# Self-driving patrol and fever-screening robot

## Who needs it
A rental firm hires out security equipment to airports, stations and events. Its units go in and out of vans, get knocked, and come back dirty. One robot should patrol a hall and pick out feverish visitors, so that guards can keep their distance.

## What it must do
- Screen ten people at once, up to 5 m away, and flag anyone above 37.3 °C for a second check.
- Watch all round, and look closely at one person.
- See over luggage trolleys 1.0 m high. Stand no higher than 1.5 m.
- Drive at 1.5 m/s on clear floor and cross 20 mm sills.
- Climb a van's 1:5 ramp, and stand on it with the power off.
- Pass 900 mm doorways and turn round in a 1.6 m corridor.
- Stop when it touches someone ahead. Staff need an emergency stop in reach, and must be able to push a dead unit away.

## Power and surroundings
- 8 hours of patrol per charge, at a mean draw of 250 W.
- It recharges by itself at the buyer's 48 V, 30 A dock, in 2.5 hours. The dock has three contacts in a row, 55 mm apart and 290 mm above the floor.
- One person changes the battery in 10 minutes, with the robot on the floor.
- IP55.

## Limits
- Mass: 130 kg at most.
- Volume: 100 a year.
- Build cost: EUR 25,000 at most. Tooling must pay back within the first year.
- Maker: a sheet-metal and machine shop. Its tumbler takes parts up to 300 mm; the edges of larger ones are finished by hand.

**Design reasoning**

## What ramp and sill ask of the wheels
I size the drive at the 130 kg limit.

- **Ramp:** 130 × 9.81 × 0.196 = 250 N. Rolling adds about 39 N (estimate).
- **Sill:** a 430 mm wheel meets a 20 mm step with a lever of √(215² − 195²) = 91 mm. With all the weight on the drive axle, that is 1,275 N × 0.091 m = 116 N m for both wheels.
- **Shock:** three times 638 N, or 1.9 kN on each drive wheel.

## Turning in a corridor without losing grip on the ramp

| Layout | Result |
|---|---|
| Four fixed driven wheels, 500 mm apart | Turning scrapes the tyres: 0.7 × 1,275 N × 0.25 m = 223 N m, against 194 N m from four drives at their rated 35 N m, so every turn would need peak torque |
| Drive axle in the middle, casters at both ends | A caster 300 mm ahead climbs 60 mm before the drive wheels reach the ramp, and a rigid frame lifts them off |
| **Two driven front wheels, two rear casters** | Turns on the spot; both axles stay loaded over the ramp's edge |

The third layout wins. Its farthest corner is the deck's rear, √(625² + 270²) = 681 mm from the turning centre. The price is that no wheel stands on the floor ahead of the drive axle; two rollers hang there, 60 mm up, in case the robot tips.

## A geared motor in each hub
The ramp needs 289 N × 0.215 m / 2 = 31 N m a wheel. Each hub is rated at 35 N m, with a 60 N m peak. The motor alone would give a fifth of that, so an 18-tooth sun, three planets and a 90-tooth ring gear it down 5 to 1. The planets are acetal, which runs quietly between steel gears. At peak torque each carries 60 / 0.09 / 3 = 222 N, or about 24 MPa at the tooth root. Shock life is to be tested.

The tyre's centre lies 58 mm outside the tray, so shock bends the axle with 1,914 N × 58 mm = 111 N m. At the collar that is about 85 MPa. The nut clamps with about 41 kN, or 225 MPa in the hollow neck. Even their sum, 310 MPa, is under half the 750 MPa at which 42CrMo4 yields when quenched and tempered, as it must be. The moment shifts the clamping force by only 2.7 mm, less than 32 / 8 = 4 mm, and the joint stays closed under its 32 mm collar.

## Brakes between sliding and tipping
Spring-applied brakes of 6.5 N m sit before the gears: 2 × 6.5 × 5 / 0.215 = 302 N. That holds the 250 N of the ramp. A 5 N m brake would give 233 N and rely on rolling friction for the rest.

More brake is no answer either. The centre of mass is estimated at 398 mm high and 118 mm behind the axle, so the robot tips forward at about 0.296 g. At 101.4 kg the brakes already reach 0.304 g, and the two rollers under the bumper are there to catch it.

## A battery that leaves by the back
The 48 V, 50 Ah battery weighs 15 kg and lies low in a folded steel tray. Lifting it out from above would mean removing the deck. Instead it slides out backward on two rails, between the casters when these trail straight, after six hatch screws. The 386 mm hatch must be turned to come out between the forks.

## Eyes above the trolleys
A 160 mm column carries a ring with four cameras and four thermometers, and above it the head. It sets the ring's cameras at 1,027 mm; a column 100 mm shorter would leave them behind the trolleys, at 927 mm. Point thermometers cannot screen ten people at once, so a thermal imager does it; the thermometers give it the surroundings' temperature.

Imager and zoom camera could share one box ahead of the tilt axis. But 4 kg carried 100 mm forward asks 3.9 N m whenever it tilts up, against a rated 4 N m. Two pods, one at each end of the tilt shaft, balance instead.

Pan and tilt each have a stepper, a 2 to 1 belt and a 50 to 1 worm. The motor's 0.26 N m becomes 26 N m before losses, and perhaps 8 N m after them. Swinging the pods to 60°/s in half a second needs only about 0.2 N m. The worm's 4.4° lead holds the head without a brake while friction stays above tan 4.4° = 0.08, which is to be tested on the move, and a ring in the wheel slips at 12 N m when someone forces it. A 100 N push at tilt height puts about 690 N on the upper pan bearing and 590 N on the lower, as their centres are only 20 mm apart.

## A shell that needs no moulds
If moulds cost EUR 100,000, they would add EUR 1,000 to each robot of the first year. Folded sheet needs none. At 2 mm, steel weighs 15.7 kg/m² and aluminium 5.4, so the shell is aluminium over a steel frame.

| Pieces | Material | Process, and what it asks |
|---|---|---|
| Tray, caster beam | S235 | Laser, folded, welded; corner reliefs |
| Posts, rails | S235 tube | Sawn; square ends |
| Hood, sides, deck, plinth | 5052, 2 mm | Laser, folded; large edges brushed by hand |
| Hub shells, pan base, head housing | A356 | Sand cast, then machined; only patterns to pay for |
| Axles, worms, sun gears | 42CrMo4 | Turned; threads or teeth cut |
| Pan spindle, tilt shaft | Stainless 303 | Turned |
| Worm wheels | Phosphor bronze | Turned; hobbed at the worm's lead angle, without a throat |
| Column, pods, flanges | 6061 | Turned from tube or slug; some laser-cut |
| Flat seals | Foam, EPDM | Laser-cut, or bought as tape |

Hub motor kits, casters, tyres, lidar, cameras, computer and drives are bought.

## Touching people
The front safety edge and three stop buttons cut the drives' supply through two contactors, and release the brakes' springs. Two buttons are on the deck; with these alone, staff in front would have to step round the lidar, so the third is on the hood beside its post. Within 2 m of an obstacle the robot creeps at 0.2 m/s. On level floor it should then stop in about 18 mm, within the edge's 26 mm of squeeze; both figures are to be tested. Nose down on the ramp, at 130 kg, only 302 + 39 − 250 = 91 N slows it, and braking alone takes 130 × 0.2² / (2 × 91) = 29 mm: there it must creep more slowly. A key switch and a small standby battery open the brakes of a dead robot.

## Leads through the joints
Motor leads leave through the hollow axles. Head leads rise inside the column, pass a slip ring, and enter the pods through the tilt shaft's 12 mm bore. Pan can therefore turn endlessly; tilt has stops just beyond ±90°.

## Building and mending it
Frame, casters and hub motors come first, then electrics, body shell, column, head and deck. The battery goes in last. For service, four M8 bolts and one plug free the head. The motor drives drop out of the floor on their heat plate, which also opens the way to the axle nuts.

## Check against the brief

The model below does not yet have the heat source, the rear safety edge, the laser scanner, the higher stop buttons, the IP55 louvres, the weight farther back and the slower creep down ramps asked for from here on; they all hold up its release.

| Target | Verdict |
|---|---|
| Ten people, 5 m, 37.3 °C | Missed at 37.3 °C: there is no reference heat source aboard, and the imager, which can err by 2 °C, needs one in view; that it fits there, in focus and below 1.5 m at every tilt, must be shown. Ten people at 5 m are to be tested |
| All-round watch, close look | To be tested with the chosen lenses |
| See over 1.0 m, stand below 1.5 m | Met by the head's two cameras, at 1,302 mm, and by the ring's four, at 1,027 mm. Height met: 1,430 mm at the worst tilt |
| 1.5 m/s | Met on clear floor: 534°/s gives 2.0 m/s |
| 20 mm sill | To be tested: 116 of 120 N m, and grip when wet |
| 1:5 ramp | Torque and brakes suffice; wet grip to be tested |
| 900 mm doorway | Met: 690 mm, or 790 mm with casters swung across |
| 1.6 m corridor | Met as drawn: 1.36 m circle. An edge behind the deck, 690 mm wide and as deep as the front's 50 mm, makes it 2 × √(675² + 345²) = 1.52 m; to be tested with that edge |
| Stop on touch | To be tested over the front edge's whole 690 mm, its ends too; missed down the ramp until it creeps more slowly there |
| Emergency stop | In reach from behind, from the sides and from the front, where the button beside the lidar's post is 318 − 166 = 152 mm behind the safety edge's tip. ISO 13850 recommends a height of at least 0.6 m: the deck's top button has 622 mm, but the front one (502 mm) and the rear one (546 mm) must move up |
| Push a dead unit | To be tested: the key opens the brakes, but must be held turned during the push |
| 8 hours at 250 W | 0.9 × 2,400 Wh / 250 W = 8.6 h; the draw is to be tested with laser scanner and heat source, which have 2,160 Wh / 8 h − 250 W = 20 W to share |
| Dock, 2.5 hours | Contacts match; 50 Ah / 30 A = 1.7 h plus the final taper, to be tested |
| Battery change in 10 minutes | To be tested |
| IP55 | To be tested; the filtered fan openings are the doubtful place, and need louvres rated IP55 |
| 130 kg | To be weighed; estimates run from 101 to 116 kg |
| EUR 25,000 | Not costed; folded sheet, few castings and bought drives serve it. Whether the castings' patterns pay back in the first year is to be worked out from a foundry's price |

Weak spots, of which I accept only the third:
- About 90 N of forward push on the head tips a braked 101.4 kg robot (117 N m / 1.3 m), and a full brake stop has no margin: 118 / 398 = 0.296 g, against the brakes' 302 / 995 = 0.304 g. Two rollers 250 mm ahead of the axle and 60 mm off the floor must catch it. They clear the ramp, which rises 250 × 0.2 = 50 mm there; the catch is to be tested, nose down too. Even so, weight must move back before release, until a brake stop no longer tips the robot.
- The front safety edge is 568 + 2 × 61 = 690 mm long, as 568 mm would leave the outer 61 mm at each wheel uncovered; but the back has none. It needs its own, placed clear of the dock and of the battery's way out.
- Among crowds the robot only creeps.
- One processor checks speed against distance, and the sonars are not safety-rated scanners. A safety-rated laser scanner that reads the wheels' speed must take over; its price is to be worked out.

design.py (build123d, millimetres) builds the pieces and their assembly, and ends with product, the parts list, where each made piece names the folder of its shop programs. Its other words: bodies: what moves as one, the first standing still; joins: how the copies of a body hold; joints: a tree, each at 0 in the pose drawn; couples: gears, screws, belts and cables; rolls: how it runs on the floor; cables: drawn only; order: each copy with the way it comes from, and how far; show: about six seconds of the product at work; along: threaded on before the wire is fixed; bends: pressed aside as the other moves; yearly: how many are made in a year; spec: the ratings, loads, sizes and flows of such a product; drives: what moves each axis; tools: tool points with their payload; tolerances: datums, sizes and fits that matter, by piece. Part 1 of 6:

FILE: design.py
"""Wheeled patrol and temperature-screening robot: x forward, y to its left, z up, origin on the floor under the drive axle."""

import functools
import math

from build123d import *


# ---- Fasteners: pitch, clearance hole, and the hole of a self-clinching nut
PITCH = {2: 0.4, 3: 0.5, 4: 0.7, 5: 0.8, 6: 1, 8: 1.25, 10: 1.5}
CLEAR = {3: 3.4, 4: 4.5, 5: 5.5, 6: 6.6, 8: 9, 10: 11}
CLINCH_HOLE = {4: 5.4, 5: 6.4}
RIVET_NUT_HOLE = 7
LEAD_IN = 0.5
EDGE_BREAK, EDGE_RUN = 0.25, 5  # large outer sheet pieces have every edge brushed; shorter runs and covered holes are drawn square
PRESS = 0.05  # interference of a made shaft in a made bore
SEAT_FIT = 0.01  # interference of a bearing or a dowel in its seat
SLIP = 0.05  # play of a hub on its shaft, and of a bonded seat
SPIGOT_PLAY = 0.2
RING_CORD, RING_GROOVE = 1.5, 2  # of every O-ring: its cord, and the width of its groove or chamfer
FOAM_T, FOAM_GAP = 3, 2  # foam gaskets are squeezed by a third
GASKET_T, GASKET_GAP = 1, 0.8  # and rubber ones by a fifth

# ---- Chassis
AXLE_Z = 215
TUBE, TUBE_WALL, TUBE_R = 30, 1.5, 3
TRAY_T, TRAY_Y = 2, 240
TRAY_BACK, TRAY_FRONT = -262, 160
TRAY_Z, TRAY_TOP, TRAY_LIP = 104, 272, 200
FLOOR_Z = TRAY_Z + TRAY_T
BEAM_T, BEAM_BACK, BEAM_Y, BEAM_RELIEF = 3, -537, 285, 3
BEAM_TOP = TRAY_TOP + BEAM_T
BEAM_TAB_X, BEAM_TAB_W, BEAM_TAB_TOP = -366, 40, 368
RAIL_Y = TRAY_Y - TRAY_T - TUBE / 2
RAIL_TOP, RAIL_BACK, RAIL_FRONT = 505, -465, 90
RAIL_Z = RAIL_TOP - TUBE / 2
POST_Z = FLOOR_Z + 4
POST_X = (60, TRAY_BACK + TRAY_T + TUBE / 2)
REAR_POST_X = RAIL_BACK + TUBE / 2
CROSS_X = (REAR_POST_X, -150, 35)
HOOD_SCREW_X = (-440, -280, -100)
SEAT_T, SEAT_L, SEAT_W, SEAT_BORE = 8, 182, 180, 100
SEAT_TOP = RAIL_TOP + SEAT_T
BRACKET_T, BRACKET_BACK, BRACKET_H = 8, -65, 90
TORQUE_PLATE_T, TORQUE_PLATE_W, TORQUE_ARM = 8, 44, 45
LUG_T, LUG_TOP, LUG_Y = 5, 320, 193
GUARD_T, GUARD_BACK = 2, 100
CHEEK = [(TRAY_FRONT, 160), (222, 160), (245, 197), (245, 216), (190, TRAY_TOP), (TRAY_FRONT, TRAY_TOP)]  # the tray's sides run on into the nose, and back its seals
STRIP_T, STRIP_GAP, STRIP_W = 4.5, 3, 8  # foam between frame, shell and deck is squeezed by a third
SEAL_SQUEEZE, BEAM_SEAL_LAP, SEAL_MARGIN = STRIP_T - STRIP_GAP, 9, 2
PANEL_SPACER = 8
SEALING_WASHER = (4.1, 8, 0.8)  # under each M4 screw that pierces the skin
NOSE_SEAL = (24, 16, 4)  # squeezed by a quarter
GUARD_SCREWS = [(125, 130), (125, 225)]

# ---- Bumper
BUMPER_X, BUMPER_Z, BUMPER_L = 268, 143, 662
BUMPER_H, BUMPER_DEEP, BUMPER_T = 50, 24, 3
EDGE_L, EDGE_D, EDGE_TIP, EDGE_Z = 690, 32, 318, 147  # as wide as the robot over its hub caps
EDGE_RAIL, EDGE_RAIL_T, EDGE_NECK, EDGE_BARB = (10, 28), 2, 16, 1.5  # the edge's foot clips into a C-rail
EDGE_SCREW_PITCH, EDGE_SCREWS = 135, 5
ARM_Y, ARM_W, ARM_H, ARM_WALL, ARM_Z = 170, 50, 25, 2, 153
GROMMET_Y, GROMMET_Z, GROMMET_HOLE = -70, 130, 8
ARM_FOOT_T, ARM_FOOT_W, ARM_BOLT_PITCH = 6, 104, 78
BACKING_T, BACKING_H = 4, 70
CATCH_X, CATCH_Z, CATCH_D, CATCH_W = 250, 60, 50, 30  # under each arm a roller, this far off the floor, catches the robot if it tips forward
CATCH_FORK, CATCH_FORK_T, CATCH_SLEEVE = 32, 4, 16

# ---- Casters: plate 135 x 110, holes 105 x 80
SWIVEL_X, SWIVEL_Y, TRAIL = -450, 230, 55
CASTER_D, CASTER_W, CASTER_RIM = 220, 65, 112
CASTER_PLATE, CASTER_HOLES, CASTER_PLATE_T = (135, 110), (105, 80), 5
FORK_INSIDE, FORK_T, FORK_TOP = 76, 5, 242

# ---- Drive wheel: z runs outward from the tray's side
TYRE_D, TYRE_W, RIM_SEAT = 430, 90, 254
BEAD_IN, BEAD_OUT, TYRE_SQUEEZE = 26, 90, 0.75
FACE_D, FACE_T, FACE_RING, FACE_HUB = 278, 12, 256, 80
SPOKES = 8
SPOKE = [(37, 20, 8), (85, 29.5, 9), (130, 34, 23)]  # radius, angle and width at root, middle and rim
LUG_CIRCLE, LUG_ANGLE, LUG_EAR_T, LUG_SEAT = 110, 47, 4, 29
CAP_D, CAP_T, CAP_SPIGOT = 72, 3, 5.5
# Hub motor
AXLE_D, AXLE_SEAT, AXLE_COLLAR, AXLE_BORE = 25, 24, 32, 9
AXLE_THREAD, FINE_PITCH = 20, 1.5  # the nut is tightened to 150 N m: 41 kN, or 225 MPa in the hollow neck; the collar bears on bare steel
RELIEF_DEPTH, RELIEF_W = 1.15, 2.5  # behind each fine thread
AXLE_PLAY = 0.02  # past the cover's bearing, everything slides on
AXLE_FLATS, CARRIER_FLATS, CARRIER_CORNER_R = 20, 21, 2.25
AXLE_START, AXLE_THREAD_END, AXLE_END = -39, -17.5, 99.5
SEAL_Z, INNER_BEARING_Z, OUTER_BEARING_Z = 1.5, 9, 84
HUB_FIT, HUB_BAND = 0.03, "JS6"  # the wheel bearings' outer rings turn under the load, in aluminium: their seats are about P6, and both bearings have C3 clearance
COVER_Z, COVER_D, COVER_BOSS, COVER_WEB_Z = 9.5, 258, 60, 17
COVER_SPIGOT, COVER_SPIGOT_BORE = 6, 224  # a ring: 3.5 of it pilots in the shell, past the O-ring's chamfer
SHELL_Z, SHELL_BORE, SHELL_FLOOR, SHELL_FLANGE, SHELL_BOSS = 14, 234, 82, 272, 56
SHELL_WELL, WELL_FROM, WELL_TO = 243, 38, 77
COVER_CIRCLE = 244
STUD_HEAD, STUD_HEAD_T = 16, 2
STATOR_HUB_Z, STATOR_FLOOR_Z, STATOR_FLOOR_T = 21, 32, 4
STATOR_Z, STATOR_STACK, STATOR_D, STATOR_BORE, STATOR_TEETH = 24, 24, 166, 126, 18
AXLE_KEY, AXLE_KEY_Z, AXLE_KEY_DEPTH = (8, 7, 13), 28.5, 4
LEAD_EXIT_Z, LEAD_BUSH, LEAD_NOTCH = 27, 9, 9
BELL_Z, BELL_D, BELL_WEB_Z, BELL_END, BELL_HUB_Z, BELL_HUB = 22, 182, 54, 58, 38, 46
POLES, AIR_GAP, MAGNET_T, MAGNET_GAP, MAGNET_BRIDGE = 20, 0.6, 2, 6, 0.3
BELL_BORE = STATOR_D + 2 * (AIR_GAP + MAGNET_T)
BRAKE_D, BRAKE_BORE, BRAKE_CIRCLE, BRAKE_BODY_H = 114, 78, 96, 12
BRAKE_DISC_D, BRAKE_DISC_T, BRAKE_AIR_GAP, BRAKE_SLEEVES = 101, 2, 0.2, 106  # three sleeves keep the loose disc within 1 of the middle
BRAKE_HUB, BRAKE_HUB_Z, BRAKE_HUB_PLAY = 58, 47.5, 0.3  # the disc floats on this hexagon of the rotor
BRAKE_HUB_TAPER, BRAKE_DISC_LEAD_IN = 5, 0.4  # the hexagon's small end enters the disc at any angle, and then centres and turns it
ENCODER_H, READER_EAR_ANGLE, READER_EAR_T = 7, 23, 2
STATOR_LEAD_R, STATOR_LEAD_ANGLE, ENCODER_R = 32, 135, 33
MODULE, SUN_TEETH, PLANET_TEETH, RING_TEETH, BACKLASH = 2, 18, 36, 90, 0.15
SUN_SPIGOT, SUN_SPIGOT_L, SUN_BORE, SUN_W = 30.5, 5, 25.6, 14.5
PLANET_Z, PLANET_W, PLANET_PRESS, PLANET_LIP = 60, 12, 0.09, 0.3
PLANET_R = MODULE * (SUN_TEETH + PLANET_TEETH) / 2
CARRIER_Z, CARRIER_T, SHIM_Z = 73, 7.8, 81  # the carrier is faced, and stays under the turned shoulder that the shim bears on
RING_Z, RING_D, RING_CIRCLE, RING_SINK = 59, 206, 196, 1
CIRCLIP_T, CIRCLIP_GROOVE, CIRCLIP_W = 1.2, 19, 1.3

# ---- Body panels
SKIN, SKIN_R = 2, 2
BEND = SKIN + SKIN_R
BODY_Y, NOSE_Y, REAR_Y, CHIN_Y = 310, 245, 290, TRAY_Y - TRAY_T - STRIP_GAP
SHOULDER_Z, SHOULDER_X = 508, 103
NOSE_X, CREASE_Z, NOSE_Z = 250, 369, 205
CHIN_X, CHIN_Z, CHIN_SLOT_Z = 228, 170, 208  # the tray's cheeks pass through a slot at each end of the chin
REAR_X, REAR_Z, SILL_Z = -540, 246, 190
STEP_X = (-253, -300)  # the wall steps out behind the wheel
SKIRT = 35
FENDER_END, FENDER_NECK = 100, (140, 267)  # down the slope
ARCH = [(231, 172), (183, 239), (168, 262), (-100, 262), (-150, SILL_Z)]
HATCH = [(39, 100), (-5, 190), (-474, 190)]  # under the deck
SIDE_SCREW_Z = (332, 356)
GAUGE_X, GAUGE_Z, GAUGE_WINDOW = -452, 441, (62, 46)
SONAR_Y, SONAR_Z, SONAR_D, SONAR_HOLE = 176, 274, 56, 48
PROBE_D, PROBE_CIRCLE = 14, 28
SPEAKER_Y, SPEAKER_Z, GRILLE_HOLE, GRILLE_PITCH, GRILLE_RINGS = 118, 287, 3, 5.2, 4
MIC_Z = 235
PEDESTAL_BACK, PEDESTAL_X, PEDESTAL_Y, PEDESTAL_T = 97, 238, 64, 5
PEDESTAL_R = 18
# Rear panel
DOOR_Z, DOOR_OPENING, DOOR_LAP = 398, (220, 140), 14
DOOR_GAP, DOOR_SEAL, DOOR_SEAL_LAP = 3, 4, 5  # a square foam seal, squeezed by a quarter: about 70 N on the lock's cam
PEG_Y, PEG_D, PEG_L, PEG_PLAY = 70, 6, 10, 1.5  # under the opening's top edge, two pegs keep the shut door on its hinges
HINGE_Y, HINGE_OUT, HINGE_PITCH, HINGE_D, HINGE_HALF = 131, 9, 90, 12, 24
LOCK_Y, LOCK_D = -88, 19
FAN_Y, FAN_Z, FAN, FAN_T, FAN_HOLES = 220, 415, 92, 25, 82.5
REAR_SONAR_Y, REAR_SONAR_Z = 220, 310
CHARGE_Z, CHARGE_PITCH, CHARGE_BLOCK, CHARGE_SCREW_Y = 290, 55, (210, 36, 12), 92
CONTACT_D, CONTACT_T, CONTACT_HOLE, CONTACT_REACH = 26, 7, 24, 18
CONTACT_FLATS, CONTACT_SINK, CONTACT_SHANK = 22, 2, 12  # the head's flats lie in a pocket of the block, so it cannot turn
CONTACT_RING_BORE, CONTACT_RING_Z, CONTACT_FLOAT = 9.5, 5, 0.2
CONTACT_CLIP, CONTACT_GROOVE_W = (11.5, 1), 1.1  # DIN 471 12: groove and thickness
TERMINAL_WASHER = (6.4, 14, 1.5)
TERMINAL_T, TERMINAL_REACH, TERMINAL_TUBE = 1.7, 18, 5.5

# ---- Deck
DECK_Z, EAVES_Z, DECK_FLAT_Y, DECK_GAP = 583, 561, 205, 0.5
DECK_BACK, DECK_BACK_Y, DECK_CORNER_X = -625, 270, -588
SEAM_X, SEAM = -152, 1
RIB_X, MID_RIB_X = SEAM_X + SEAM / 2, -390
RIB_DEPTH, RIB_FOOT_Y, SEAM_GASKET_W = 48, (200, 245), 12  # the ribs stand on the hood, over the rails
PLINTH_X, PLINTH_Y, PLINTH_CORNER_X, PLINTH_LEAN = 52, 115, -37, 8
DECK_SCREW_X, DECK_SCREW_Y, DECK_SCREW_Z = (-166, -141), 65, 16
DECK_REAR_SCREW_Y = 200
COAMING_H, COAMING_EAR = 10, (16, 20)  # a rim on the hood backs the deck's seal, and its ears take the screws
LAMP_X, LAMP_Y, LAMP, LAMP_R = -522, 112, (105, 180), 22
LAMP_STUD_PITCH, LAMP_LEAD_HOLE = 120, 10
GNSS_X, GNSS, GNSS_H = -412, 112, 28
ANTENNA_X, ANTENNA_Y, ANTENNA_TIP, BULKHEAD = -345, 155, 1175, 16
ANTENNA_WASHER, ANTENNA_WASHER_T = 56, 5
WHIP_X, WHIP_L = -545, 160
BEACON_X, BEACON_Y = -48, 125
ROUTER_X, ROUTER_HOLES = -258, (86, 66)
BUTTON_Y, BUTTON_Z, BUTTON_HOLE = 110, 546, 22.3  # stop, reset and the brake release's key switch on the deck's back
TOP_STOP = (-230, 180)  # a second stop stands on the deck, behind the column
SLOPE_STOP = (50, 110)  # and a third on the hood's slope, beside the lidar's post: down the slope, and y

# ---- Lidar
LIDAR_X, LIDAR_D, LIDAR_Z = 174, 109, 693
LIDAR_BAND, LIDAR_CAP_Z, LIDAR_TOP = 700, 763, 794
MAST_D, MAST_WALL, MAST_BORE = 90, 3, 60
MAST_FOOT_D, MAST_FOOT_T, MAST_FOOT_CIRCLE = 124, 6, 108
MAST_TOP_D, MAST_TOP_T, MAST_TOP_CIRCLE = 112, 8, 101
# The seat's neck is butt-welded to the post over a backing spigot and dressed flush, well below the lidar's screws
MAST_NECK_L, MAST_NECK_BORE, MAST_SPIGOT, MAST_SPIGOT_L = 20, 78, 83.6, 4

# ---- Column
COLUMN_X, COLUMN_D, COLUMN_WALL, COLUMN_SEAT = -57, 160, 3, 155.5
DARK_RING_Z, COLUMN_TOP = 632, 969
FLANGE_T, FLANGE_SPIGOT, COLUMN_BORE, DARK_RING_BORE = 6, 4, 60, 112
COLUMN_CIRCLE, COLUMN_BOLT_ANGLE = 132, 7.5
TIE_CIRCLE, TIE_ANGLE, TIE_SINK = 140, 22.5, 7
CAMERA_RING_D, CAMERA_RING_BORE, CAMERA_RING_TOP = 172, 156, 1094
PORTS, PORT_Z, PORT_D, PORT_BORE, PORT_FLOOR, PORT_GLASS_T = 8, 1027, 40, 26, 82, 2
CAMERA_ANGLE, CAMERA_R, CAMERA_BOARD, CAMERA_HOLES, CAMERA_FOOT_CIRCLE = 45, 48, 38, 28, 76
DOWEL_CIRCLE, DOWEL_D, DOWEL_L = 164, 3, 12
HEAD_PLATE, HEAD_PLATE_R, HEAD_PLATE_T, HEAD_BOLTS, HEAD_PLATE_BORE = 180, 20, 15, 142, 125
HEAD_TAPER_D, HEAD_TAPER_H = (176, 240), 9  # the flange's corners run out into the ring
HEAD_SLEEVE_D, HEAD_SLEEVE_H = 18, 10

# ---- Pan and tilt head
PAN_BASE_Z = CAMERA_RING_TOP + 2 * HEAD_PLATE_T
PAN_BASE_D, PAN_BASE_BORE, PAN_SEAM_Z = 166, 146, 1176
TURNTABLE_D, TURNTABLE_TOP, TURNTABLE_T = 168, 1204, 5
TILT_Z = 1302
NECK_D, NECK_TOP_D, BARREL_D, BARREL_Y, HOUSING_WALL = 156, 148, 152, 79, 5
POD_Y, POD_D, POD_WALL, POD_BACK, POD_FRONT = 141, 110, 3, -105, 82
POD_END_T, POD_SPIGOT, POD_SEAT = 8, 8, 105.4
WINDOW_D, WINDOW_T, APERTURE = 92, 3, 62
SHIELD_T, SHIELD_R, SHIELD_DROP, SHIELD_CREASE, SHIELD_CREASE_ANGLE, SHIELD_WRAP = 1.2, 58, 39, 19, 22, 112
SHIELD_SCREW_X = (-49, 28)
WIPER_AT, WIPER_L, WIPER_PARK, WIPER_SWEEP = (20, -35), 70, 158, 75
WIPER_SHAFT_D, WIPER_FLAT, WIPER_LEAD_IN, WIPER_HUB = 4, 1.5, 0.3, 9
WIPER_SCREW_D, WIPER_SCREW_Z = 2, 2.8  # the arm slides onto the shaft's flat, and a set screw holds it there
# Inside the head
PAN_DRIVE_Z, PAN_BOSS, PAN_FOOT_CIRCLE = 1160, 66, 156
PAN_BEARING_GAP, PAN_SEAL = 13, (45, 55, 5)
SPINDLE_FLANGE, SPINDLE_FLANGE_T, SPINDLE_CIRCLE, SPINDLE_SPIGOT = 70, 5, 58, 30
SPINDLE_THREAD, SPINDLE_FLAT, SPINDLE_STEP_Z = 25, 11, -0.5  # the nut, at 25 N m, clamps the washer, both inner rings and their spacer
NECK_BORE, NECK_FLANGE_T, NECK_CIRCLE = 128, 12, 142
SIDE_BORE, SIDE_WALL, SIDE_CIRCLE, SIDE_COVER_T, SIDE_SPIGOT, SIDE_BOSS = 126, 10, 136, 5, 5, 42
TILT_DRIVE_Y = BARREL_Y - SIDE_SPIGOT
SHAFT_D, SHAFT_BORE, SHAFT_COLLAR, SHAFT_END = 20, 12, 25, 108
SHAFT_RING_Y, SHAFT_RING_BORE, END_FLOAT = 91, 17.5, 0.3
CLUTCH_D, CLUTCH_L = 21.5, 12  # a tolerance ring drives each axis; it slips at 12 N m, before a hand can strip the worm wheel
SHAFT_FLAT, SHAFT_FLAT_L, SET_SCREW_Y, SHAFT_SLOT_Y, CABLE_SLOT = 1, 8, 100, -28, (10, 0, 30)
STOP_PIN_D, STOP_PIN_L, STOP_PIN_Y, STOP_POST = 8, 32, -60, 15  # the pin meets a post 4 degrees past each end of the tilt range
COUPLING_D, COUPLING_Y, COUPLING_L = 40, 85, 23
PILLAR_PITCH, FRONT_PILLAR, REAR_PILLAR, POD_CAMERA_HOLES = 62, 100, 65, 36
HEAD_BOARD, HEAD_BOARD_HOLES = (84, 84), (74, 74)
STANDOFF_STUD = 6
BOARD_T, BOARD_CORNER, BOARD_HOLE, BOARD_LIFT = 1.6, 3, 3.2, 12
# Worm drive of both axes: z leaves the face it is screwed to, x runs along the worm
WORM_MODULE, WORM_PITCH_D, WORM_L, WHEEL_TEETH = 1, 13, 22, 50
WORM_ANGLE = math.degrees(math.asin(WORM_MODULE / WORM_PITCH_D))
WORM_LEAD = math.pi * WORM_MODULE / math.cos(math.radians(WORM_ANGLE))
WORM_Y, WORM_Z, WORM_JOURNAL, WORM_END = 31.6, 20, 8, 41.5
WHEEL_SEAT_Z, WHEEL_W, WHEEL_HUB = 8, 10, 30
BLOCK_X, BLOCK_GAP, BLOCK_Y, BLOCK_H, BLOCK_FLOOR = 22, 15, (22, 44), 31, 8
BLOCK_FOOT_X, BLOCK_FOOT_Y, BLOCK_FOOT_T, BLOCK_SCREWS = 45, 7, 5, [(-31, 14), (31, 14)]
BLOCK_FOOT_CORNER = 12
BLOCK_PINS, BLOCK_PIN_L, BLOCK_PIN_SINK = [(-40, 12), (40, 12)], 16, 5  # two dowels set the centre distance; they stand proud, to be pulled
BLOCK_SLOT = (DOWEL_D + 1, DOWEL_D + SLIP)  # the first dowel stands in this slot along the worm; the second, in a reamed hole, takes the worm's thrust
MOTOR_PLATE_T, MOTOR_PLATE_SCREWS = 3, [(26, 10), (40, 10)]
STEPPER_Y, STEPPER_Z, STEPPER, STEPPER_HOLES, STEPPER_PILOT = 34.5, 53.5, 42.3, 31, 22  # NEMA 17
MOTOR_PULLEY, WORM_PULLEY, PULLEY_X = 16, 32, 25.5  # GT2
SLIP_RING_Z, SLIP_RING_EARS = 40, 68
WASHER_D, WASHER_T, HOME_FLAT = 43, 4, 19.5
HEAD_CONNECTOR, HEAD_CONNECTOR_R, HEAD_CONNECTOR_PITCH = (50, 16, 30), 47, 58
SENSOR_SCREW_X, SENSOR_SCREW_Y, SMALL_EAR_T = 11, 4, 3
PAN_SENSOR_R, TILT_SENSOR_R = 27, 43  # one sees the flat of the spindle's washer, the other the stop pin
SENSOR_EYE_Z = 2  # above the sensor's foot: the middle of the washer's rim
SENSOR_LIFT = TILT_DRIVE_Y + STOP_PIN_Y - SENSOR_EYE_Z  # on two standoffs, the tilt sensor's eye is level with the pin's axis

# ---- Electrics
BATTERY, BATTERY_STEP = (230, 330, 138), (55, 140, 50)  # its plugs stand in a step behind the hatch
SLIDE, SLIDE_Y = (20, 10, 220), 120  # it slides out backward on two rails, between the casters; a third, on edge, is its stop
BATTERY_X, BATTERY_Z = TRAY_BACK + BATTERY[0] / 2, FLOOR_Z + SLIDE[1]
BAY, BAY_Z, BAY_NOTCH = (336, 142), 186, (350, 14)  # the opening in the tray's back, and the notch in the rear panel
BAY_HATCH, BAY_FLANGE, BAY_GASKET = (386, 170), 25, (382, 156)
BAY_FLANGE_END, BAY_FLANGE_TAPER = 8, 45  # the flanges' corners are cut back, 15 clear of the swivelling casters
BAY_SCREW_PITCH, BAY_SPACER = (364, 55), 8
BATTERY_PAD, BATTERY_PAD_Y = (40, 60), 135
STRAP_X, STRAP_W, STRAP_FOOT, STRAP_BOLT_Y, STRAP_PLAY = -100, 60, 30, 184, 1.5
HEAT_PLATE_X, HEAT_PLATE, WELL = 76, (158, 380, 5), (122, 344)  # it closes the well from below and drops out with the drives; the axle nuts are then in reach
HEAT_PLATE_HOLES = [(140, 362), (140, 120)]
DRAIN_D, DRAIN_PITCH = 10, (106, 316)  # in two opposite corners of the well, the lowest place in the body
PLATE_T, PLATE_W, PLATE_CABLE_HOLE = 3, 408, (25, 0, 56)
FUSE_PANEL_X, FUSE_PANEL_Y, FUSE_PANEL_Z = -480, 140, (300, 500)  # it faces the door, and its wings part the two fans' air
FUSE_WING_X, FUSE_FOOT_Y, FUSE_FOOT_SCREWS = -526, 162, [(-518, 152), (-494, 152)]
# Bought boxes: centre, size, and the pitch of their two screws along x
DRIVE = (HEAT_PLATE_X, 109), (90, 120, 40), 104
CONTACTOR = (HEAT_PLATE_X, 23.5), (44, 44, 56), 58
PRECHARGE_RELAY = (HEAT_PLATE_X - 48, 0), (44, 20, 36), 58  # these two lie along the well
PRECHARGE_RESISTOR = (HEAT_PLATE_X + 48, 0), (50, 20, 16), 64
ISOLATOR = (0, 0), (70, 56, 34), 84
FUSE_BLOCK = (0, 72), (56, 60, 34), 70
LOW_FUSES = (0, -72), (56, 60, 34), 70
CONVERTER = (10, 122), (90, 74, 32), 104
SAFETY_RELAY = (-150, -140), (96, 45, 84), 110
SWITCH = (-165, 125), (100, 72, 28), 114
IMU = (-190, 0), (40, 40, 20), 54
AMPLIFIER = (-60, 58), (70, 44, 24), 84
RELEASE_BATTERY = (-205, -80), (70, 60, 40), 84
DECK_CONNECTOR = (-205, 54), (56, 40, 26), 70
CONTROLLER_AT, CONTROLLER, CONTROLLER_HOLES = (-95, -40), (100, 140), (90, 130)
# The boards' plugs, in two rows
PLUG_H = 7
CONTROLLER_ROWS = {-35: ["stop", "right fan", "blue lamp", "sonar 3", "computer", "inertial unit", "sonar 4", "red lamp", "left fan"],
                   35: ["sonar 1", "supply", "drives", "pan motor", "pan sensors", "head", "thermometers", "beacon", "sonar 2"]}
HEAD_BOARD_ROWS = {-30: ["wiper", "right pod", "left pod"], 30: ["slip ring", "tilt motor", "tilt sensors"]}
CONTROLLER_PLUGS = {"field": (26, 66), **{name: (x, 14 * (k - 4)) for x, row in CONTROLLER_ROWS.items() for k, name in enumerate(row)}}
HEAD_BOARD_PLUGS = {name: (x, 22 * (k - 1)) for x, row in HEAD_BOARD_ROWS.items() for k, name in enumerate(row)}
COMPUTER_X, COMPUTER, COMPUTER_HOLES = -370, (200, 290, 168), (160, 240)
COMPUTER_TRAY, MOUNT_HOLES, MOUNT_D, MOUNT_H = (204, 350), (110, 322), 20, 20
COMPUTER_Z = BEAM_TOP + MOUNT_H + SKIN

LOW = (Align.CENTER, Align.CENTER, Align.MIN)
HIGH = (Align.CENTER, Align.CENTER, Align.MAX)
SIDES = (-1, 1)  # right, left
UP, DOWN, AHEAD, BACK, LEFT, RIGHT = (0, 0, 1), (0, 0, -1), (1, 0, 0), (-1, 0, 0), (0, 1, 0), (0, -1, 0)


# ======== Sketches and features that many pieces share
def at(point, z=UP, x=None):
    """A place at this point whose z and x point the given ways."""
    return Plane(point, x_dir=x or (LEFT if abs(z[0]) > 0.9 else AHEAD), z_dir=z).location


def polar(r, angle):
    return r * math.cos(math.radians(angle)), r * math.sin(math.radians(angle))


def circle_of(d, count, z=0, start=0, way=UP):
    return [at((*polar(d / 2, start + 360 * k / count), z), way) for k in range(count)]


def corners(pitch, z=0, way=UP, centre=(0, 0)):
    return [at((centre[0] + a * pitch[0] / 2, centre[1] + b * pitch[1] / 2, z), way) for a in SIDES for b in SIDES]


def ears(box, z, side=1):
    """The two screw places of a bought box."""
    (x, y), _, pitch = box
    return [at((x + k * pitch / 2, side * y, z)) for k in SIDES]


def mirrored(half):
    """A whole outline from its half at +y."""
    return [*half, *[(x, -y) for x, y in reversed(half)]]


def outline(points, plane=Plane.XY, radius=0):
    with BuildSketch(plane) as sketch:
        turn = sum(a[0] * b[1] - a[1] * b[0] for a, b in zip(points, [*points[1:], points[0]]))
        Polygon(*(points if turn > 0 else points[::-1]), align=None)
        if radius:
            fillet(sketch.vertices(), radius)
    return sketch.sketch


def lathe_points(steps):
    """(diameter, z) corners as (radius, z); a third number chamfers that corner."""
    plain, points = [Vector(s[0] / 2, s[1]) for s in steps], []
    for k, (corner, step) in enumerate(zip(plain, steps)):
        beside = (plain[k - 1], plain[(k + 1) % len(plain)])
        points += [corner + (other - corner).normalized() * step[2] for other in beside] if len(step) > 2 else [corner]
    return [(p.X, p.Y) for p in points]


def half_section(*steps):
    """The half section of a turned piece, to revolve about z."""
    return outline(lathe_points(steps), Plane.XZ)


def inset(points, distance):
    """The open line that runs at this distance to the left of the given one."""
    points = [Vector(*p) for p in points]
    normals = [Vector(0, 0, 1).cross((b - a).normalized()) for a, b in zip(points, points[1:])]
    pairs = zip([normals[0], *normals], [*normals, normals[-1]])
    return [tuple(p + (m + n) * (distance / (1 + m.dot(n))))[:2] for p, (m, n) in zip(points, pairs)]


def folded(points, plane, t=SKIN, r=SKIN_R):
    """The section of a bent sheet that lies to the left of this line; r is the inside radius, or one for each bend."""
    other = inset(points, t)
    radii = r if isinstance(r, tuple) else [r] * (len(points) - 2)
    with BuildSketch(plane) as sketch:
        Polygon(*points, *reversed(other), align=None)
        for k, radius in enumerate(radii, 1):
            a, b, c = (Vector(*p) for p in points[k - 1 : k + 2])
            leftward = (b - a).cross(c - b).Z > 0
            for corner, size in ((points[k], radius + t * leftward), (other[k], radius + t * (not leftward))):
                fillet(sketch.vertices().sort_by_distance(Vector(*corner))[0], size)
    return sketch.sketch


def drill(d, depth, places):
    with Locations(*places):
        Cylinder(d / 2, depth, align=HIGH, mode=Mode.SUBTRACT)


def tap_blind(d, depth, places):
    drill(d, depth, places)
    drill(d - PITCH[d], depth + 3 * PITCH[d], places)


def countersink(d, depth, places):
    """For an ISO 10642 screw."""
    with Locations(*places):
        Cone(CLEAR[d] / 2, 1.12 * d, 1.12 * d - CLEAR[d] / 2, align=HIGH, mode=Mode.SUBTRACT)
    drill(CLEAR[d], depth, places)


def keyseat(key, r, z, depth):
    """The seat of a round-ended key at +x of a shaft."""
    with BuildSketch(Plane.YZ.offset(r - depth)) as seat:
        with Locations((0, z)):
            SlotOverall(key[2], key[0], rotation=90)
    extrude(seat.sketch, amount=depth + 1, mode=Mode.SUBTRACT)


def gear_outline(module, teeth, thin, tip=1, root=1.25, stretch=1):
    """Involute teeth of 20 degrees, one of them centred on +x, thinned for backlash."""
    r = module * teeth / 2 * stretch
    base, outer, inner = r * math.cos(math.radians(20)), r + tip * module, r - root * module

    def flank(radius, side, k):
        roll = math.acos(min(base / radius, 1))
        half = math.pi / 2 / teeth - thin / 2 / r + math.tan(math.radians(20)) - math.radians(20) - math.tan(roll) + roll
        return polar(radius, 360 * k / teeth + side * math.degrees(half))

    foot = max(base, inner)
    with BuildSketch() as sketch:
        with BuildLine():
            for k in range(teeth):
                for side in SIDES:
                    ThreePointArc(*(flank(foot + f * (outer - foot), side, k) for f in (0, 0.45, 1)))
                    if foot > inner:
                        Line(flank(inner, side, k), flank(foot, side, k))
                Line(flank(outer, -1, k), flank(outer, 1, k))
                Line(flank(inner, 1, k), flank(inner, -1, k + 1))
        make_face()
    return sketch.sketch


def brushed(blank, d=0, mouths=()):
    """A sheet piece with its cut edges broken, and the mouths of its open holes of diameter d."""
    with BuildPart() as piece:
        add(blank)
        normals = {edge: [] for edge in piece.edges() if edge.length > EDGE_RUN and not edge.is_closed}
        for face in piece.faces():
            for edge in filter(normals.__contains__, face.edges()):
                normals[edge].append(face.normal_at(edge @ 0.5))
        chamfer([edge for edge, (a, b) in normals.items() if a.get_angle(b) > 30], EDGE_BREAK)
        if mouths:
            with Locations(*mouths):
                Cone(d / 2 - EDGE_BREAK, d / 2 + EDGE_BREAK, 2 * EDGE_BREAK, align=HIGH, mode=Mode.SUBTRACT)
    return piece.part


def sleeve(bore, d, length):
    with BuildPart() as part:
        Cylinder(d / 2, length, align=LOW)
        Hole(bore / 2)
    return part.part


def seated_tube(d, wall, seat, depth, start, end):
    """A round tube with a seat bored in each end."""
    bore = d - 2 * wall
    with BuildPart() as tube:
        revolve(half_section((d, start), (d, end), (seat, end, LEAD_IN), (seat, end - depth), (bore, end - depth),
                             (bore, start + depth), (seat, start + depth), (seat, start, LEAD_IN)), Axis.Z)
    return tube.part


def square_tube(w, h, length, wall=TUBE_WALL):
    with BuildPart() as tube:
        with BuildSketch():
            RectangleRounded(w, h, TUBE_R)
            RectangleRounded(w - 2 * wall, h - 2 * wall, TUBE_R - wall, mode=Mode.SUBTRACT)
        extrude(amount=length)
    return tube.part


# ======== Chassis: in the robot's own coordinates where a piece spans it
WHEELS = [at((0, s * TRAY_Y, AXLE_Z), (0, s, 0), (-s, 0, 0)) for s in SIDES]
CASTER_BOLTS = [p for s in SIDES for p in corners(CASTER_HOLES, BEAM_TOP, centre=(SWIVEL_X, s * SWIVEL_Y))]
BUMPER_BOLTS = [at((TRAY_FRONT, s * ARM_Y + k * ARM_BOLT_PITCH / 2, BUMPER_Z), AHEAD) for s in SIDES for k in SIDES]
GUARD_BOLTS = [at((x, s * TRAY_Y, z), (0, s, 0)) for s in SIDES for x, z in GUARD_SCREWS]
BAY_AT = at((TRAY_BACK, 0, BAY_Z), BACK)
BAY_SCREWS = [Pos(s * BAY_SCREW_PITCH[0] / 2, k * BAY_SCREW_PITCH[1]) for s in SIDES for k in (-1, 0, 1)]
WELL_AT = at((HEAT_PLATE_X, 0, TRAY_Z), DOWN)
WELL_SCREWS = [p for pitch in HEAT_PLATE_HOLES for p in corners(pitch)]
BAY_BOLTS, WELL_BOLTS = [BAY_AT * p for p in BAY_SCREWS], [WELL_AT * p for p in WELL_SCREWS]
STRAP_AT, STRAP_STUDS = Pos(STRAP_X, 0, FLOOR_Z), [Pos(0, s * STRAP_BOLT_Y) for s in SIDES]
SIDE_BOLTS = [at((BEAM_TAB_X, s * REAR_Y, z), (0, s, 0)) for s in SIDES for z in SIDE_SCREW_Z]
HOOD_BOLTS = [at((x, s * RAIL_Y, SHOULDER_Z)) for s in SIDES for x in HOOD_SCREW_X]
GROMMET = at((TRAY_FRONT, GROMMET_Y, GROMMET_Z), AHEAD)
MOUNTS = corners(MOUNT_HOLES, BEAM_TOP, centre=(COMPUTER_X, 0))
FUSE_FOOT_BOLTS = [Pos(x, s * y, BEAM_TOP) for s in SIDES for x, y in FUSE_FOOT_SCREWS]
LUGS = [at((x, s * LUG_Y, LUG_TOP), UP, (0, s, 0)) for s in SIDES for x in POST_X]


def tray_blank():
    """Its four corners are welded shut, with their bend reliefs; the beads are left off"""
    with BuildPart() as tray:
        sides = [(-TRAY_Y, TRAY_TOP), (-TRAY_Y, TRAY_Z), (TRAY_Y, TRAY_Z), (TRAY_Y, TRAY_TOP)]
        relief = 2 * TRAY_T + 1
        extrude(folded(sides, Plane.YZ.offset(TRAY_BACK + relief), TRAY_T, TRAY_T), amount=TRAY_FRONT - TRAY_BACK - 2 * relief, dir=AHEAD)
        ends = [(TRAY_BACK, TRAY_TOP), (TRAY_BACK, TRAY_Z), (TRAY_FRONT, TRAY_Z), (TRAY_FRONT, TRAY_LIP)]
        extrude(folded(ends, Plane.XZ, TRAY_T, TRAY_T), amount=TRAY_Y - relief, both=True)
        foot, middle = TRAY_Z + 2 * TRAY_T, (TRAY_FRONT + TRAY_BACK) / 2  # above the bends the walls close the corners
        with Locations(*[(middle, s * (TRAY_Y - TRAY_T / 2), foot) for s in SIDES]):
            Box(TRAY_FRONT - TRAY_BACK, TRAY_T, TRAY_TOP - foot, align=LOW)
        for x, top in ((TRAY_BACK + TRAY_T / 2, TRAY_TOP), (TRAY_FRONT - TRAY_T / 2, TRAY_LIP)):
            with Locations((x, 0, foot)):
                Box(TRAY_T, 2 * (TRAY_Y - TRAY_T - 0.8), top - foot, align=LOW)
        for s in SIDES:
            extrude(outline(CHEEK, Plane.XZ.offset(s * (TRAY_Y - TRAY_T / 2))), amount=TRAY_T / 2, both=True)
        drill(AXLE_SEAT + 0.5, TRAY_T, WHEELS)
        drill(CLEAR[8], TRAY_T, BUMPER_BOLTS)
        drill(CLINCH_HOLE[5], TRAY_T, GUARD_BOLTS)
        drill(CLEAR[8], TRAY_T, [Pos(-TORQUE_ARM, 0) * p for p in WHEELS])
        for place, opening in ((BAY_AT, BAY), (WELL_AT, WELL)):
            with BuildSketch(Plane(place)):
                RectangleRounded(*opening, 2)
            extrude(amount=-TRAY_T, mode=Mode.SUBTRACT)
        drill(CLINCH_HOLE[5], TRAY_T, [*BAY_BOLTS, *WELL_BOLTS])
        drill(6, TRAY_T, [STRAP_AT * p for p in STRAP_STUDS])
        drill(GROMMET_HOLE, TRAY_T, [GROMMET])
    return tray.part


def make_tray():
    return brushed(tray_blank())


SIDE_PLAN = [(NOSE_X, NOSE_Y), (STEP_X[0], NOSE_Y), (STEP_X[1], REAR_Y), (REAR_X - 10, REAR_Y)]


def beam_plan(reach):
    """The outline that runs this far inside the caster beam's edge, which follows the body shell."""
    step = inset(SIDE_PLAN, SKIN + STRIP_GAP + reach)[1:3]
    return mirrored([(POST_X[1], step[0][1]), *step, (BEAM_BACK + reach, step[1][1])])


def make_caster_beam():
    with BuildPart() as beam:
        with BuildSketch(Plane.XY.offset(TRAY_TOP)):
            add(outline(beam_plan(0)))
            split(bisect_by=Plane.YZ.offset(TRAY_BACK + TRAY_T), keep=Keep.BOTTOM)
            with Locations(*[(BEAM_TAB_X, s * BEAM_Y) for s in SIDES]):
                Rectangle(BEAM_TAB_W + 2 * BEAM_RELIEF, 4 * BEAM_T + 2, mode=Mode.SUBTRACT)
        extrude(amount=BEAM_T)
        tabs = [(-BEAM_Y, BEAM_TAB_TOP), (-BEAM_Y, TRAY_TOP), (BEAM_Y, TRAY_TOP), (BEAM_Y, BEAM_TAB_TOP)]
        extrude(folded(tabs, Plane.YZ.offset(BEAM_TAB_X), BEAM_T, BEAM_T), amount=BEAM_TAB_W / 2, both=True)
        drill(CLEAR[10], BEAM_T, CASTER_BOLTS)
        drill(CLEAR[6], BEAM_T, MOUNTS)
        drill(CLINCH_HOLE[4], 3 * BEAM_T, SIDE_BOLTS)
        drill(CLINCH_HOLE[4], BEAM_T, FUSE_FOOT_BOLTS)
    return beam.part


POST_L = RAIL_TOP - TUBE - POST_Z
REAR_POST_L = RAIL_TOP - TUBE - BEAM_TOP
RAIL_L = RAIL_FRONT - RAIL_BACK
CROSS_L = 2 * RAIL_Y - TUBE


def make_post():
    return square_tube(TUBE, TUBE, POST_L)


def make_rear_post():
    return square_tube(TUBE, TUBE, REAR_POST_L)


def make_cross_member():
    return square_tube(TUBE, TUBE, CROSS_L)


def make_battery_rail():
    return square_tube(*SLIDE)


def make_rail():
    with BuildPart() as rail:
        add(square_tube(TUBE, TUBE, RAIL_L))
        drill(RIVET_NUT_HOLE, TUBE / 2, [at((0, TUBE / 2, x - RAIL_BACK), LEFT) for x in HOOD_SCREW_X])
    return rail.part


def make_column_seat():
    with BuildPart() as seat:
        with BuildSketch():
            RectangleRounded(SEAT_L, SEAT_W, 10)
            Circle(SEAT_BORE / 2, mode=Mode.SUBTRACT)
        extrude(amount=SEAT_T)
        drill(8, SEAT_T, circle_of(COLUMN_CIRCLE, 6, SEAT_T, COLUMN_BOLT_ANGLE))
    return seat.part


def make_axle_bracket():
    front, half = POST_X[0] - TUBE / 2, BRACKET_H / 2
    with BuildPart() as bracket:
        extrude(outline(mirrored([(front, half), (-15, half), (BRACKET_BACK, 20)])), amount=BRACKET_T)
        drill(AXLE_SEAT + 0.25, BRACKET_T, [at((0, 0, BRACKET_T))])
        drill(8, BRACKET_T, [at((-TORQUE_ARM, 0, BRACKET_T))])
    return bracket.part


def make_torque_plate():
    with BuildPart() as plate:
        with BuildSketch(mode=Mode.PRIVATE) as flats:
            Circle(AXLE_SEAT / 2 + 0.15)
            Rectangle(AXLE_FLATS + 0.3, 2 * AXLE_SEAT, mode=Mode.INTERSECT)
        with BuildSketch():
            with Locations((-TORQUE_ARM / 2 + 4, 0)):
                SlotCenterToCenter(TORQUE_ARM - 8, TORQUE_PLATE_W)
            add(flats.sketch, mode=Mode.SUBTRACT)
            with Locations((-TORQUE_ARM, 0)):
                Circle(CLEAR[8] / 2, mode=Mode.SUBTRACT)
        extrude(amount=TORQUE_PLATE_T)
    return plate.part


def make_lug():
    with BuildPart() as lug:
        Box(2 * (RAIL_Y - TUBE / 2 - LUG_Y), TUBE - 2 * TUBE_R, LUG_T, align=HIGH)
        Hole(5 / 2)
    return lug.part


def make_guard():
    """It fills the side panel's arch ahead of the wheel."""
    with BuildPart() as guard:
        extrude(outline([(GUARD_BACK, TRAY_Z), (ARCH[0][0], TRAY_Z), *ARCH[:3], (GUARD_BACK, ARCH[2][1])], radius=6), amount=GUARD_T)
        drill(CLEAR[5], GUARD_T, [at((x, z, GUARD_T)) for x, z in GUARD_SCREWS])
    return guard.part


ARM_L = BUMPER_X - TRAY_FRONT - ARM_FOOT_T
EDGE_LEAD_Y, EDGE_LEAD_HOLE = -215, 8
EDGE_AT = Pos(BUMPER_X + BUMPER_T, 0, EDGE_Z)
EDGE_HOLES = [at((0, (k - (EDGE_SCREWS - 1) / 2) * EDGE_SCREW_PITCH, 0), AHEAD) for k in range(EDGE_SCREWS)]
EDGE_LEAD = at((0, EDGE_LEAD_Y, 0), AHEAD)


def bumper_carrier_blank():
    half = BUMPER_H / 2
    with BuildPart() as carrier:
        channel = [(BUMPER_DEEP, half), (0, half), (0, -half), (BUMPER_DEEP, -half)]
        extrude(folded(channel, Plane.XZ, BUMPER_T, BUMPER_T), amount=BUMPER_L / 2, both=True)
        seat = Pos(BUMPER_T, 0, EDGE_Z - BUMPER_Z)
        drill(EDGE_LEAD_HOLE, BUMPER_T, [seat * EDGE_LEAD])
        drill(CLINCH_HOLE[4], BUMPER_T, [seat * p for p in EDGE_HOLES])
    return carrier.part


def make_bumper_carrier():
    return brushed(bumper_carrier_blank())


def make_bumper_arm():
    return square_tube(ARM_W, ARM_H, ARM_L, ARM_WALL)


def make_bumper_foot():
    with BuildPart() as foot:
        with BuildSketch():
            RectangleRounded(ARM_FOOT_W, BUMPER_H, 5)
            with GridLocations(ARM_BOLT_PITCH, 0, 2, 1):
                Circle(CLEAR[8] / 2, mode=Mode.SUBTRACT)
            with Locations((0, ARM_Z - BUMPER_Z)):
                Circle(4, mode=Mode.SUBTRACT)  # vents the arm
        extrude(amount=ARM_FOOT_T)
    return foot.part


def make_backing_plate():
    """Behind a bumper foot, it reaches to the tray's side."""
    with BuildPart() as plate:
        with BuildSketch():
            with Locations((-ARM_FOOT_W / 2, 0)):
                Rectangle(TRAY_Y - TRAY_T - ARM_Y + ARM_FOOT_W / 2, BACKING_H, align=(Align.MIN, Align.CENTER))
            with GridLocations(ARM_BOLT_PITCH, 0, 2, 1):
                Circle(CLEAR[8] / 2, mode=Mode.SUBTRACT)
        extrude(amount=BACKING_T)
    return plate.part


CATCH_HALF = CATCH_W / 2 + 1 + CATCH_FORK_T


def make_catch_fork():
    """Welded under a bumper arm, its top at z = 0."""
    axle = CATCH_Z + CATCH_D / 2 - ARM_Z + ARM_H / 2
    with BuildPart() as fork:
        line = [(CATCH_HALF, axle - 15), (CATCH_HALF, 0), (-CATCH_HALF, 0), (-CATCH_HALF, axle - 15)]
        extrude(folded(line, Plane.YZ, CATCH_FORK_T, CATCH_FORK_T), amount=CATCH_FORK / 2, both=True)
        drill(CLEAR[10], 2 * CATCH_HALF, [at((0, CATCH_HALF, axle), LEFT)])
    return fork.part


def make_edge_rail():
    (deep, high), t = EDGE_RAIL, EDGE_RAIL_T
    with BuildPart() as rail:
        with BuildSketch(Plane.XZ):
            Rectangle(deep, high, align=(Align.MIN, Align.CENTER))
            with Locations((t, 0)):
                Rectangle(deep - 2 * t, high - 2 * t, align=(Align.MIN, Align.CENTER), mode=Mode.SUBTRACT)
                Rectangle(deep, EDGE_NECK, align=(Align.MIN, Align.CENTER), mode=Mode.SUBTRACT)
        extrude(amount=BUMPER_L / 2, both=True)
        drill(CLEAR[4], t, [Pos(t, 0) * p for p in EDGE_HOLES])
        drill(EDGE_LEAD_HOLE, t, [Pos(t, 0) * EDGE_LEAD])
    return rail.part


def make_safety_edge():
    reach, deep, neck = EDGE_TIP - BUMPER_X - BUMPER_T - EDGE_D / 2, EDGE_RAIL[0], EDGE_NECK / 2
    lip, tip = deep - EDGE_RAIL_T, EDGE_RAIL_T + 2.5  # the foot stops short of the screws' heads
    with BuildPart() as edge:
        with BuildSketch(Plane.XZ):
            add(outline(mirrored([(tip, neck - 1), (lip, neck + EDGE_BARB), (lip, neck), (deep, neck), (deep, EDGE_D / 2 - 3), (reach, EDGE_D / 2 - 3)])))
            with Locations((reach, 0)):
                Circle(EDGE_D / 2)
        extrude(amount=EDGE_L / 2, both=True)
        chamfer(edge.edges().filter_by(GeomType.CIRCLE), 2)
    return edge.part

# ======== Caster, bought whole: plate and fork about the swivel, wheel about its axle
def make_caster_plate():
    with BuildPart() as plate:
        with BuildSketch():
            RectangleRounded(*CASTER_PLATE, 10)
        extrude(amount=-CASTER_PLATE_T)
        low = FORK_TOP - TRAY_TOP + 0.5
        revolve(half_section((0, -1), (82, -1), (82, -13), (92, -17), (92, low, 2), (0, low)), Axis.Z)  # ball races under their dust ring
        drill(CLEAR[10], CASTER_PLATE_T, corners(CASTER_HOLES))
    return plate.part


@functools.cache
def make_caster_fork():
    half, drop = FORK_INSIDE / 2 + FORK_T, CASTER_D / 2 - FORK_TOP
    with BuildPart() as fork:
        extrude(folded([(half, drop - 20), (half, 0), (-half, 0), (-half, drop - 20)], Plane.YZ, FORK_T, FORK_T), amount=90, both=True)
        with BuildSketch(Plane.XZ):
            Polygon((-TRAIL - 19, drop), (-TRAIL + 17, drop - 8), (28, -16), (28, 0), (-42, 0), (-42, -16), align=None)
            with Locations((-TRAIL, drop)):
                Circle(19)
        extrude(amount=half, both=True, mode=Mode.INTERSECT)
        with Locations(at((-TRAIL, 0, drop), LEFT)):
            Cylinder(10, FORK_INSIDE)
        with BuildSketch(*[Plane((-TRAIL, s * half, drop), z_dir=(0, s, 0)) for s in SIDES]):
            RegularPolygon(9, 6, major_radius=False)  # the axle bolt's head and nut
        extrude(amount=8)
    return fork.part


def make_caster_rim():
    hub = FORK_INSIDE / 2 - 1
    half = [(20.1, hub), (38, hub, 1), (38, 14), (88, 12), (98, 24), (CASTER_RIM, 27), (CASTER_RIM, 23), (100, 21)]
    with BuildPart() as rim:
        revolve(half_section(*half, *[(d, -z, *c) for d, z, *c in reversed(half)]), Axis.Z)
        with BuildSketch():
            with PolarLocations(32, 4):
                RegularPolygon(6, 6)  # rim bolts
        extrude(amount=19, both=True)
    return rim.part


def make_caster_tyre():
    r, half = CASTER_D / 2, CASTER_W / 2
    with BuildPart() as tyre:
        with BuildSketch(Plane.XZ):
            with BuildLine():
                Polyline((CASTER_RIM / 2, 0), (50, 0), (50, 21), (CASTER_RIM / 2, 23))
                ThreePointArc((CASTER_RIM / 2, 23), (78, half), (r - 8, 23))
                TangentArc((r, 0), (r - 8, 23), tangent=(0, 1))
                Line((r, 0), (CASTER_RIM / 2, 0))
            make_face()
            with Locations((r, 8)):
                Rectangle(8, 3, mode=Mode.SUBTRACT)
            mirror(about=Plane.XZ)
        revolve(axis=Axis.Z)
    return tyre.part


# ======== Drive wheel and geared hub motor: all about the axle, z outward from the tray's side
BEARINGS = {"6005": (25, 47, 12, 32), "6004": (20, 42, 12, 27), "6805": (25, 37, 7, 28.8), "6804": (20, 32, 7, 23.8),
            "6000": (10, 26, 8, 15.1), "688": (8, 16, 5, 10.6), "6808": (40, 52, 7, 43.8)}  # bore, outside, width, inner ring
SEATS = {name: (d - (HUB_FIT if name in ("6005", "6004") else SEAT_FIT), width) for name, (_, d, width, _) in BEARINGS.items()}
CIRCLIP_Z = OUTER_BEARING_Z + BEARINGS["6004"][2]
STATOR_FLOOR_TOP = STATOR_FLOOR_Z + STATOR_FLOOR_T
LUG_PLACES = circle_of(LUG_CIRCLE, 4, 0, LUG_ANGLE)
PLANETS = circle_of(2 * PLANET_R, 3)
AXLE_BODY, AXLE_TIP = AXLE_D + SEAT_FIT, BEARINGS["6004"][0] + SEAT_FIT
AXLE_SLIDE, AXLE_NECK = AXLE_D - AXLE_PLAY, AXLE_THREAD - 2 * RELIEF_DEPTH
AXLE_STEPS = [(AXLE_THREAD, AXLE_START, 1.2), (AXLE_THREAD, AXLE_THREAD_END - RELIEF_W), (AXLE_NECK, AXLE_THREAD_END - RELIEF_W), (AXLE_NECK, AXLE_THREAD_END),
              (AXLE_SEAT, AXLE_THREAD_END, LEAD_IN), (AXLE_SEAT, 0), (AXLE_COLLAR, 0, LEAD_IN), (AXLE_COLLAR, INNER_BEARING_Z, LEAD_IN),
              (AXLE_BODY, INNER_BEARING_Z), (AXLE_BODY, STATOR_HUB_Z), (AXLE_SLIDE, STATOR_HUB_Z),
              (AXLE_SLIDE, SHIM_Z, LEAD_IN), (AXLE_TIP, SHIM_Z),
              (AXLE_TIP, CIRCLIP_Z), (CIRCLIP_GROOVE, CIRCLIP_Z), (CIRCLIP_GROOVE, CIRCLIP_Z + CIRCLIP_W), (AXLE_TIP, CIRCLIP_Z + CIRCLIP_W),
              (AXLE_TIP, AXLE_END, LEAD_IN)]
AXLE_BORE_END, LEAD_SLOT = LEAD_EXIT_Z + 4, (8, 0, 20)


@functools.cache
def make_axle():
    with BuildPart() as axle:
        revolve(half_section((AXLE_BORE, AXLE_START), *AXLE_STEPS, (0, AXLE_END), (0, AXLE_BORE_END + 0.3 * AXLE_BORE), (AXLE_BORE, AXLE_BORE_END)), Axis.Z)
        for across, z0, z1 in ((AXLE_FLATS, AXLE_THREAD_END - 1, 0), (CARRIER_FLATS, CARRIER_Z, SHIM_Z)):
            with Locations(*[(s * (across + 10) / 2, 0, z0) for s in SIDES]):
                Box(10, AXLE_D, z1 - z0, align=LOW, mode=Mode.SUBTRACT)
        keyseat(AXLE_KEY, AXLE_D / 2, AXLE_KEY_Z, AXLE_KEY_DEPTH)
        with BuildSketch(Plane.YZ):
            with Locations((0, LEAD_EXIT_Z - 2)):
                SlotOverall(LEAD_SLOT[2], LEAD_SLOT[0], rotation=90)  # the leads leave the bore here
        extrude(amount=-AXLE_D, mode=Mode.SUBTRACT)
    return axle.part


def make_hub_cover():
    seat, width = SEATS["6005"]
    shoulder, spigot = INNER_BEARING_Z + width, SHELL_Z + COVER_SPIGOT
    with BuildPart() as cover:
        revolve(half_section((seat, SEAL_Z, LEAD_IN), (COVER_BOSS, SEAL_Z, 1), (COVER_BOSS, COVER_Z), (COVER_D, COVER_Z, LEAD_IN), (COVER_D, SHELL_Z),
                             (SHELL_BORE - 0.1, SHELL_Z), (SHELL_BORE - 0.1, spigot, LEAD_IN), (COVER_SPIGOT_BORE, spigot), (COVER_SPIGOT_BORE, COVER_WEB_Z),
                             (COVER_BOSS, COVER_WEB_Z), (COVER_BOSS, shoulder + 2, 1), (seat - 5, shoulder + 2), (seat - 5, shoulder), (seat, shoulder)), Axis.Z)
        countersink(5, SHELL_Z - COVER_Z, circle_of(COVER_CIRCLE, 6, COVER_Z, 0, DOWN))
    return cover.part


@functools.cache
def make_hub_shell():
    seat, recess = SEATS["6004"][0], SHELL_FLOOR + RING_SINK
    with BuildPart() as shell:
        revolve(half_section((SHELL_BORE, SHELL_Z, RING_GROOVE), (RIM_SEAT, SHELL_Z, LEAD_IN), (RIM_SEAT, BEAD_IN - 6), (SHELL_FLANGE, BEAD_IN - 6, 1),
                             (SHELL_FLANGE, BEAD_IN, 1), (RIM_SEAT, BEAD_IN), (RIM_SEAT, WELL_FROM), (SHELL_WELL, WELL_FROM), (SHELL_WELL, WELL_TO),
                             (RIM_SEAT, WELL_TO), (RIM_SEAT, BEAD_OUT, 1), (SHELL_BOSS - 0.1, BEAD_OUT), (SHELL_BOSS - 0.1, CIRCLIP_Z, LEAD_IN),
                             (seat, CIRCLIP_Z, LEAD_IN), (seat, OUTER_BEARING_Z), (seat - 6, OUTER_BEARING_Z), (seat - 6, recess),
                             (RING_D + 0.1, recess), (RING_D + 0.1, SHELL_FLOOR), (SHELL_BORE, SHELL_FLOOR)), Axis.Z)
        tap_blind(5, 10, circle_of(COVER_CIRCLE, 6, SHELL_Z, 0, DOWN))
        drill(4, BEAD_OUT - recess, circle_of(RING_CIRCLE, 6, recess, 30, DOWN))
        studs = circle_of(LUG_CIRCLE, 4, recess, LUG_ANGLE, DOWN)
        drill(10, BEAD_OUT - recess, studs)
        drill(STUD_HEAD + 1, 1, studs)
    return shell.part
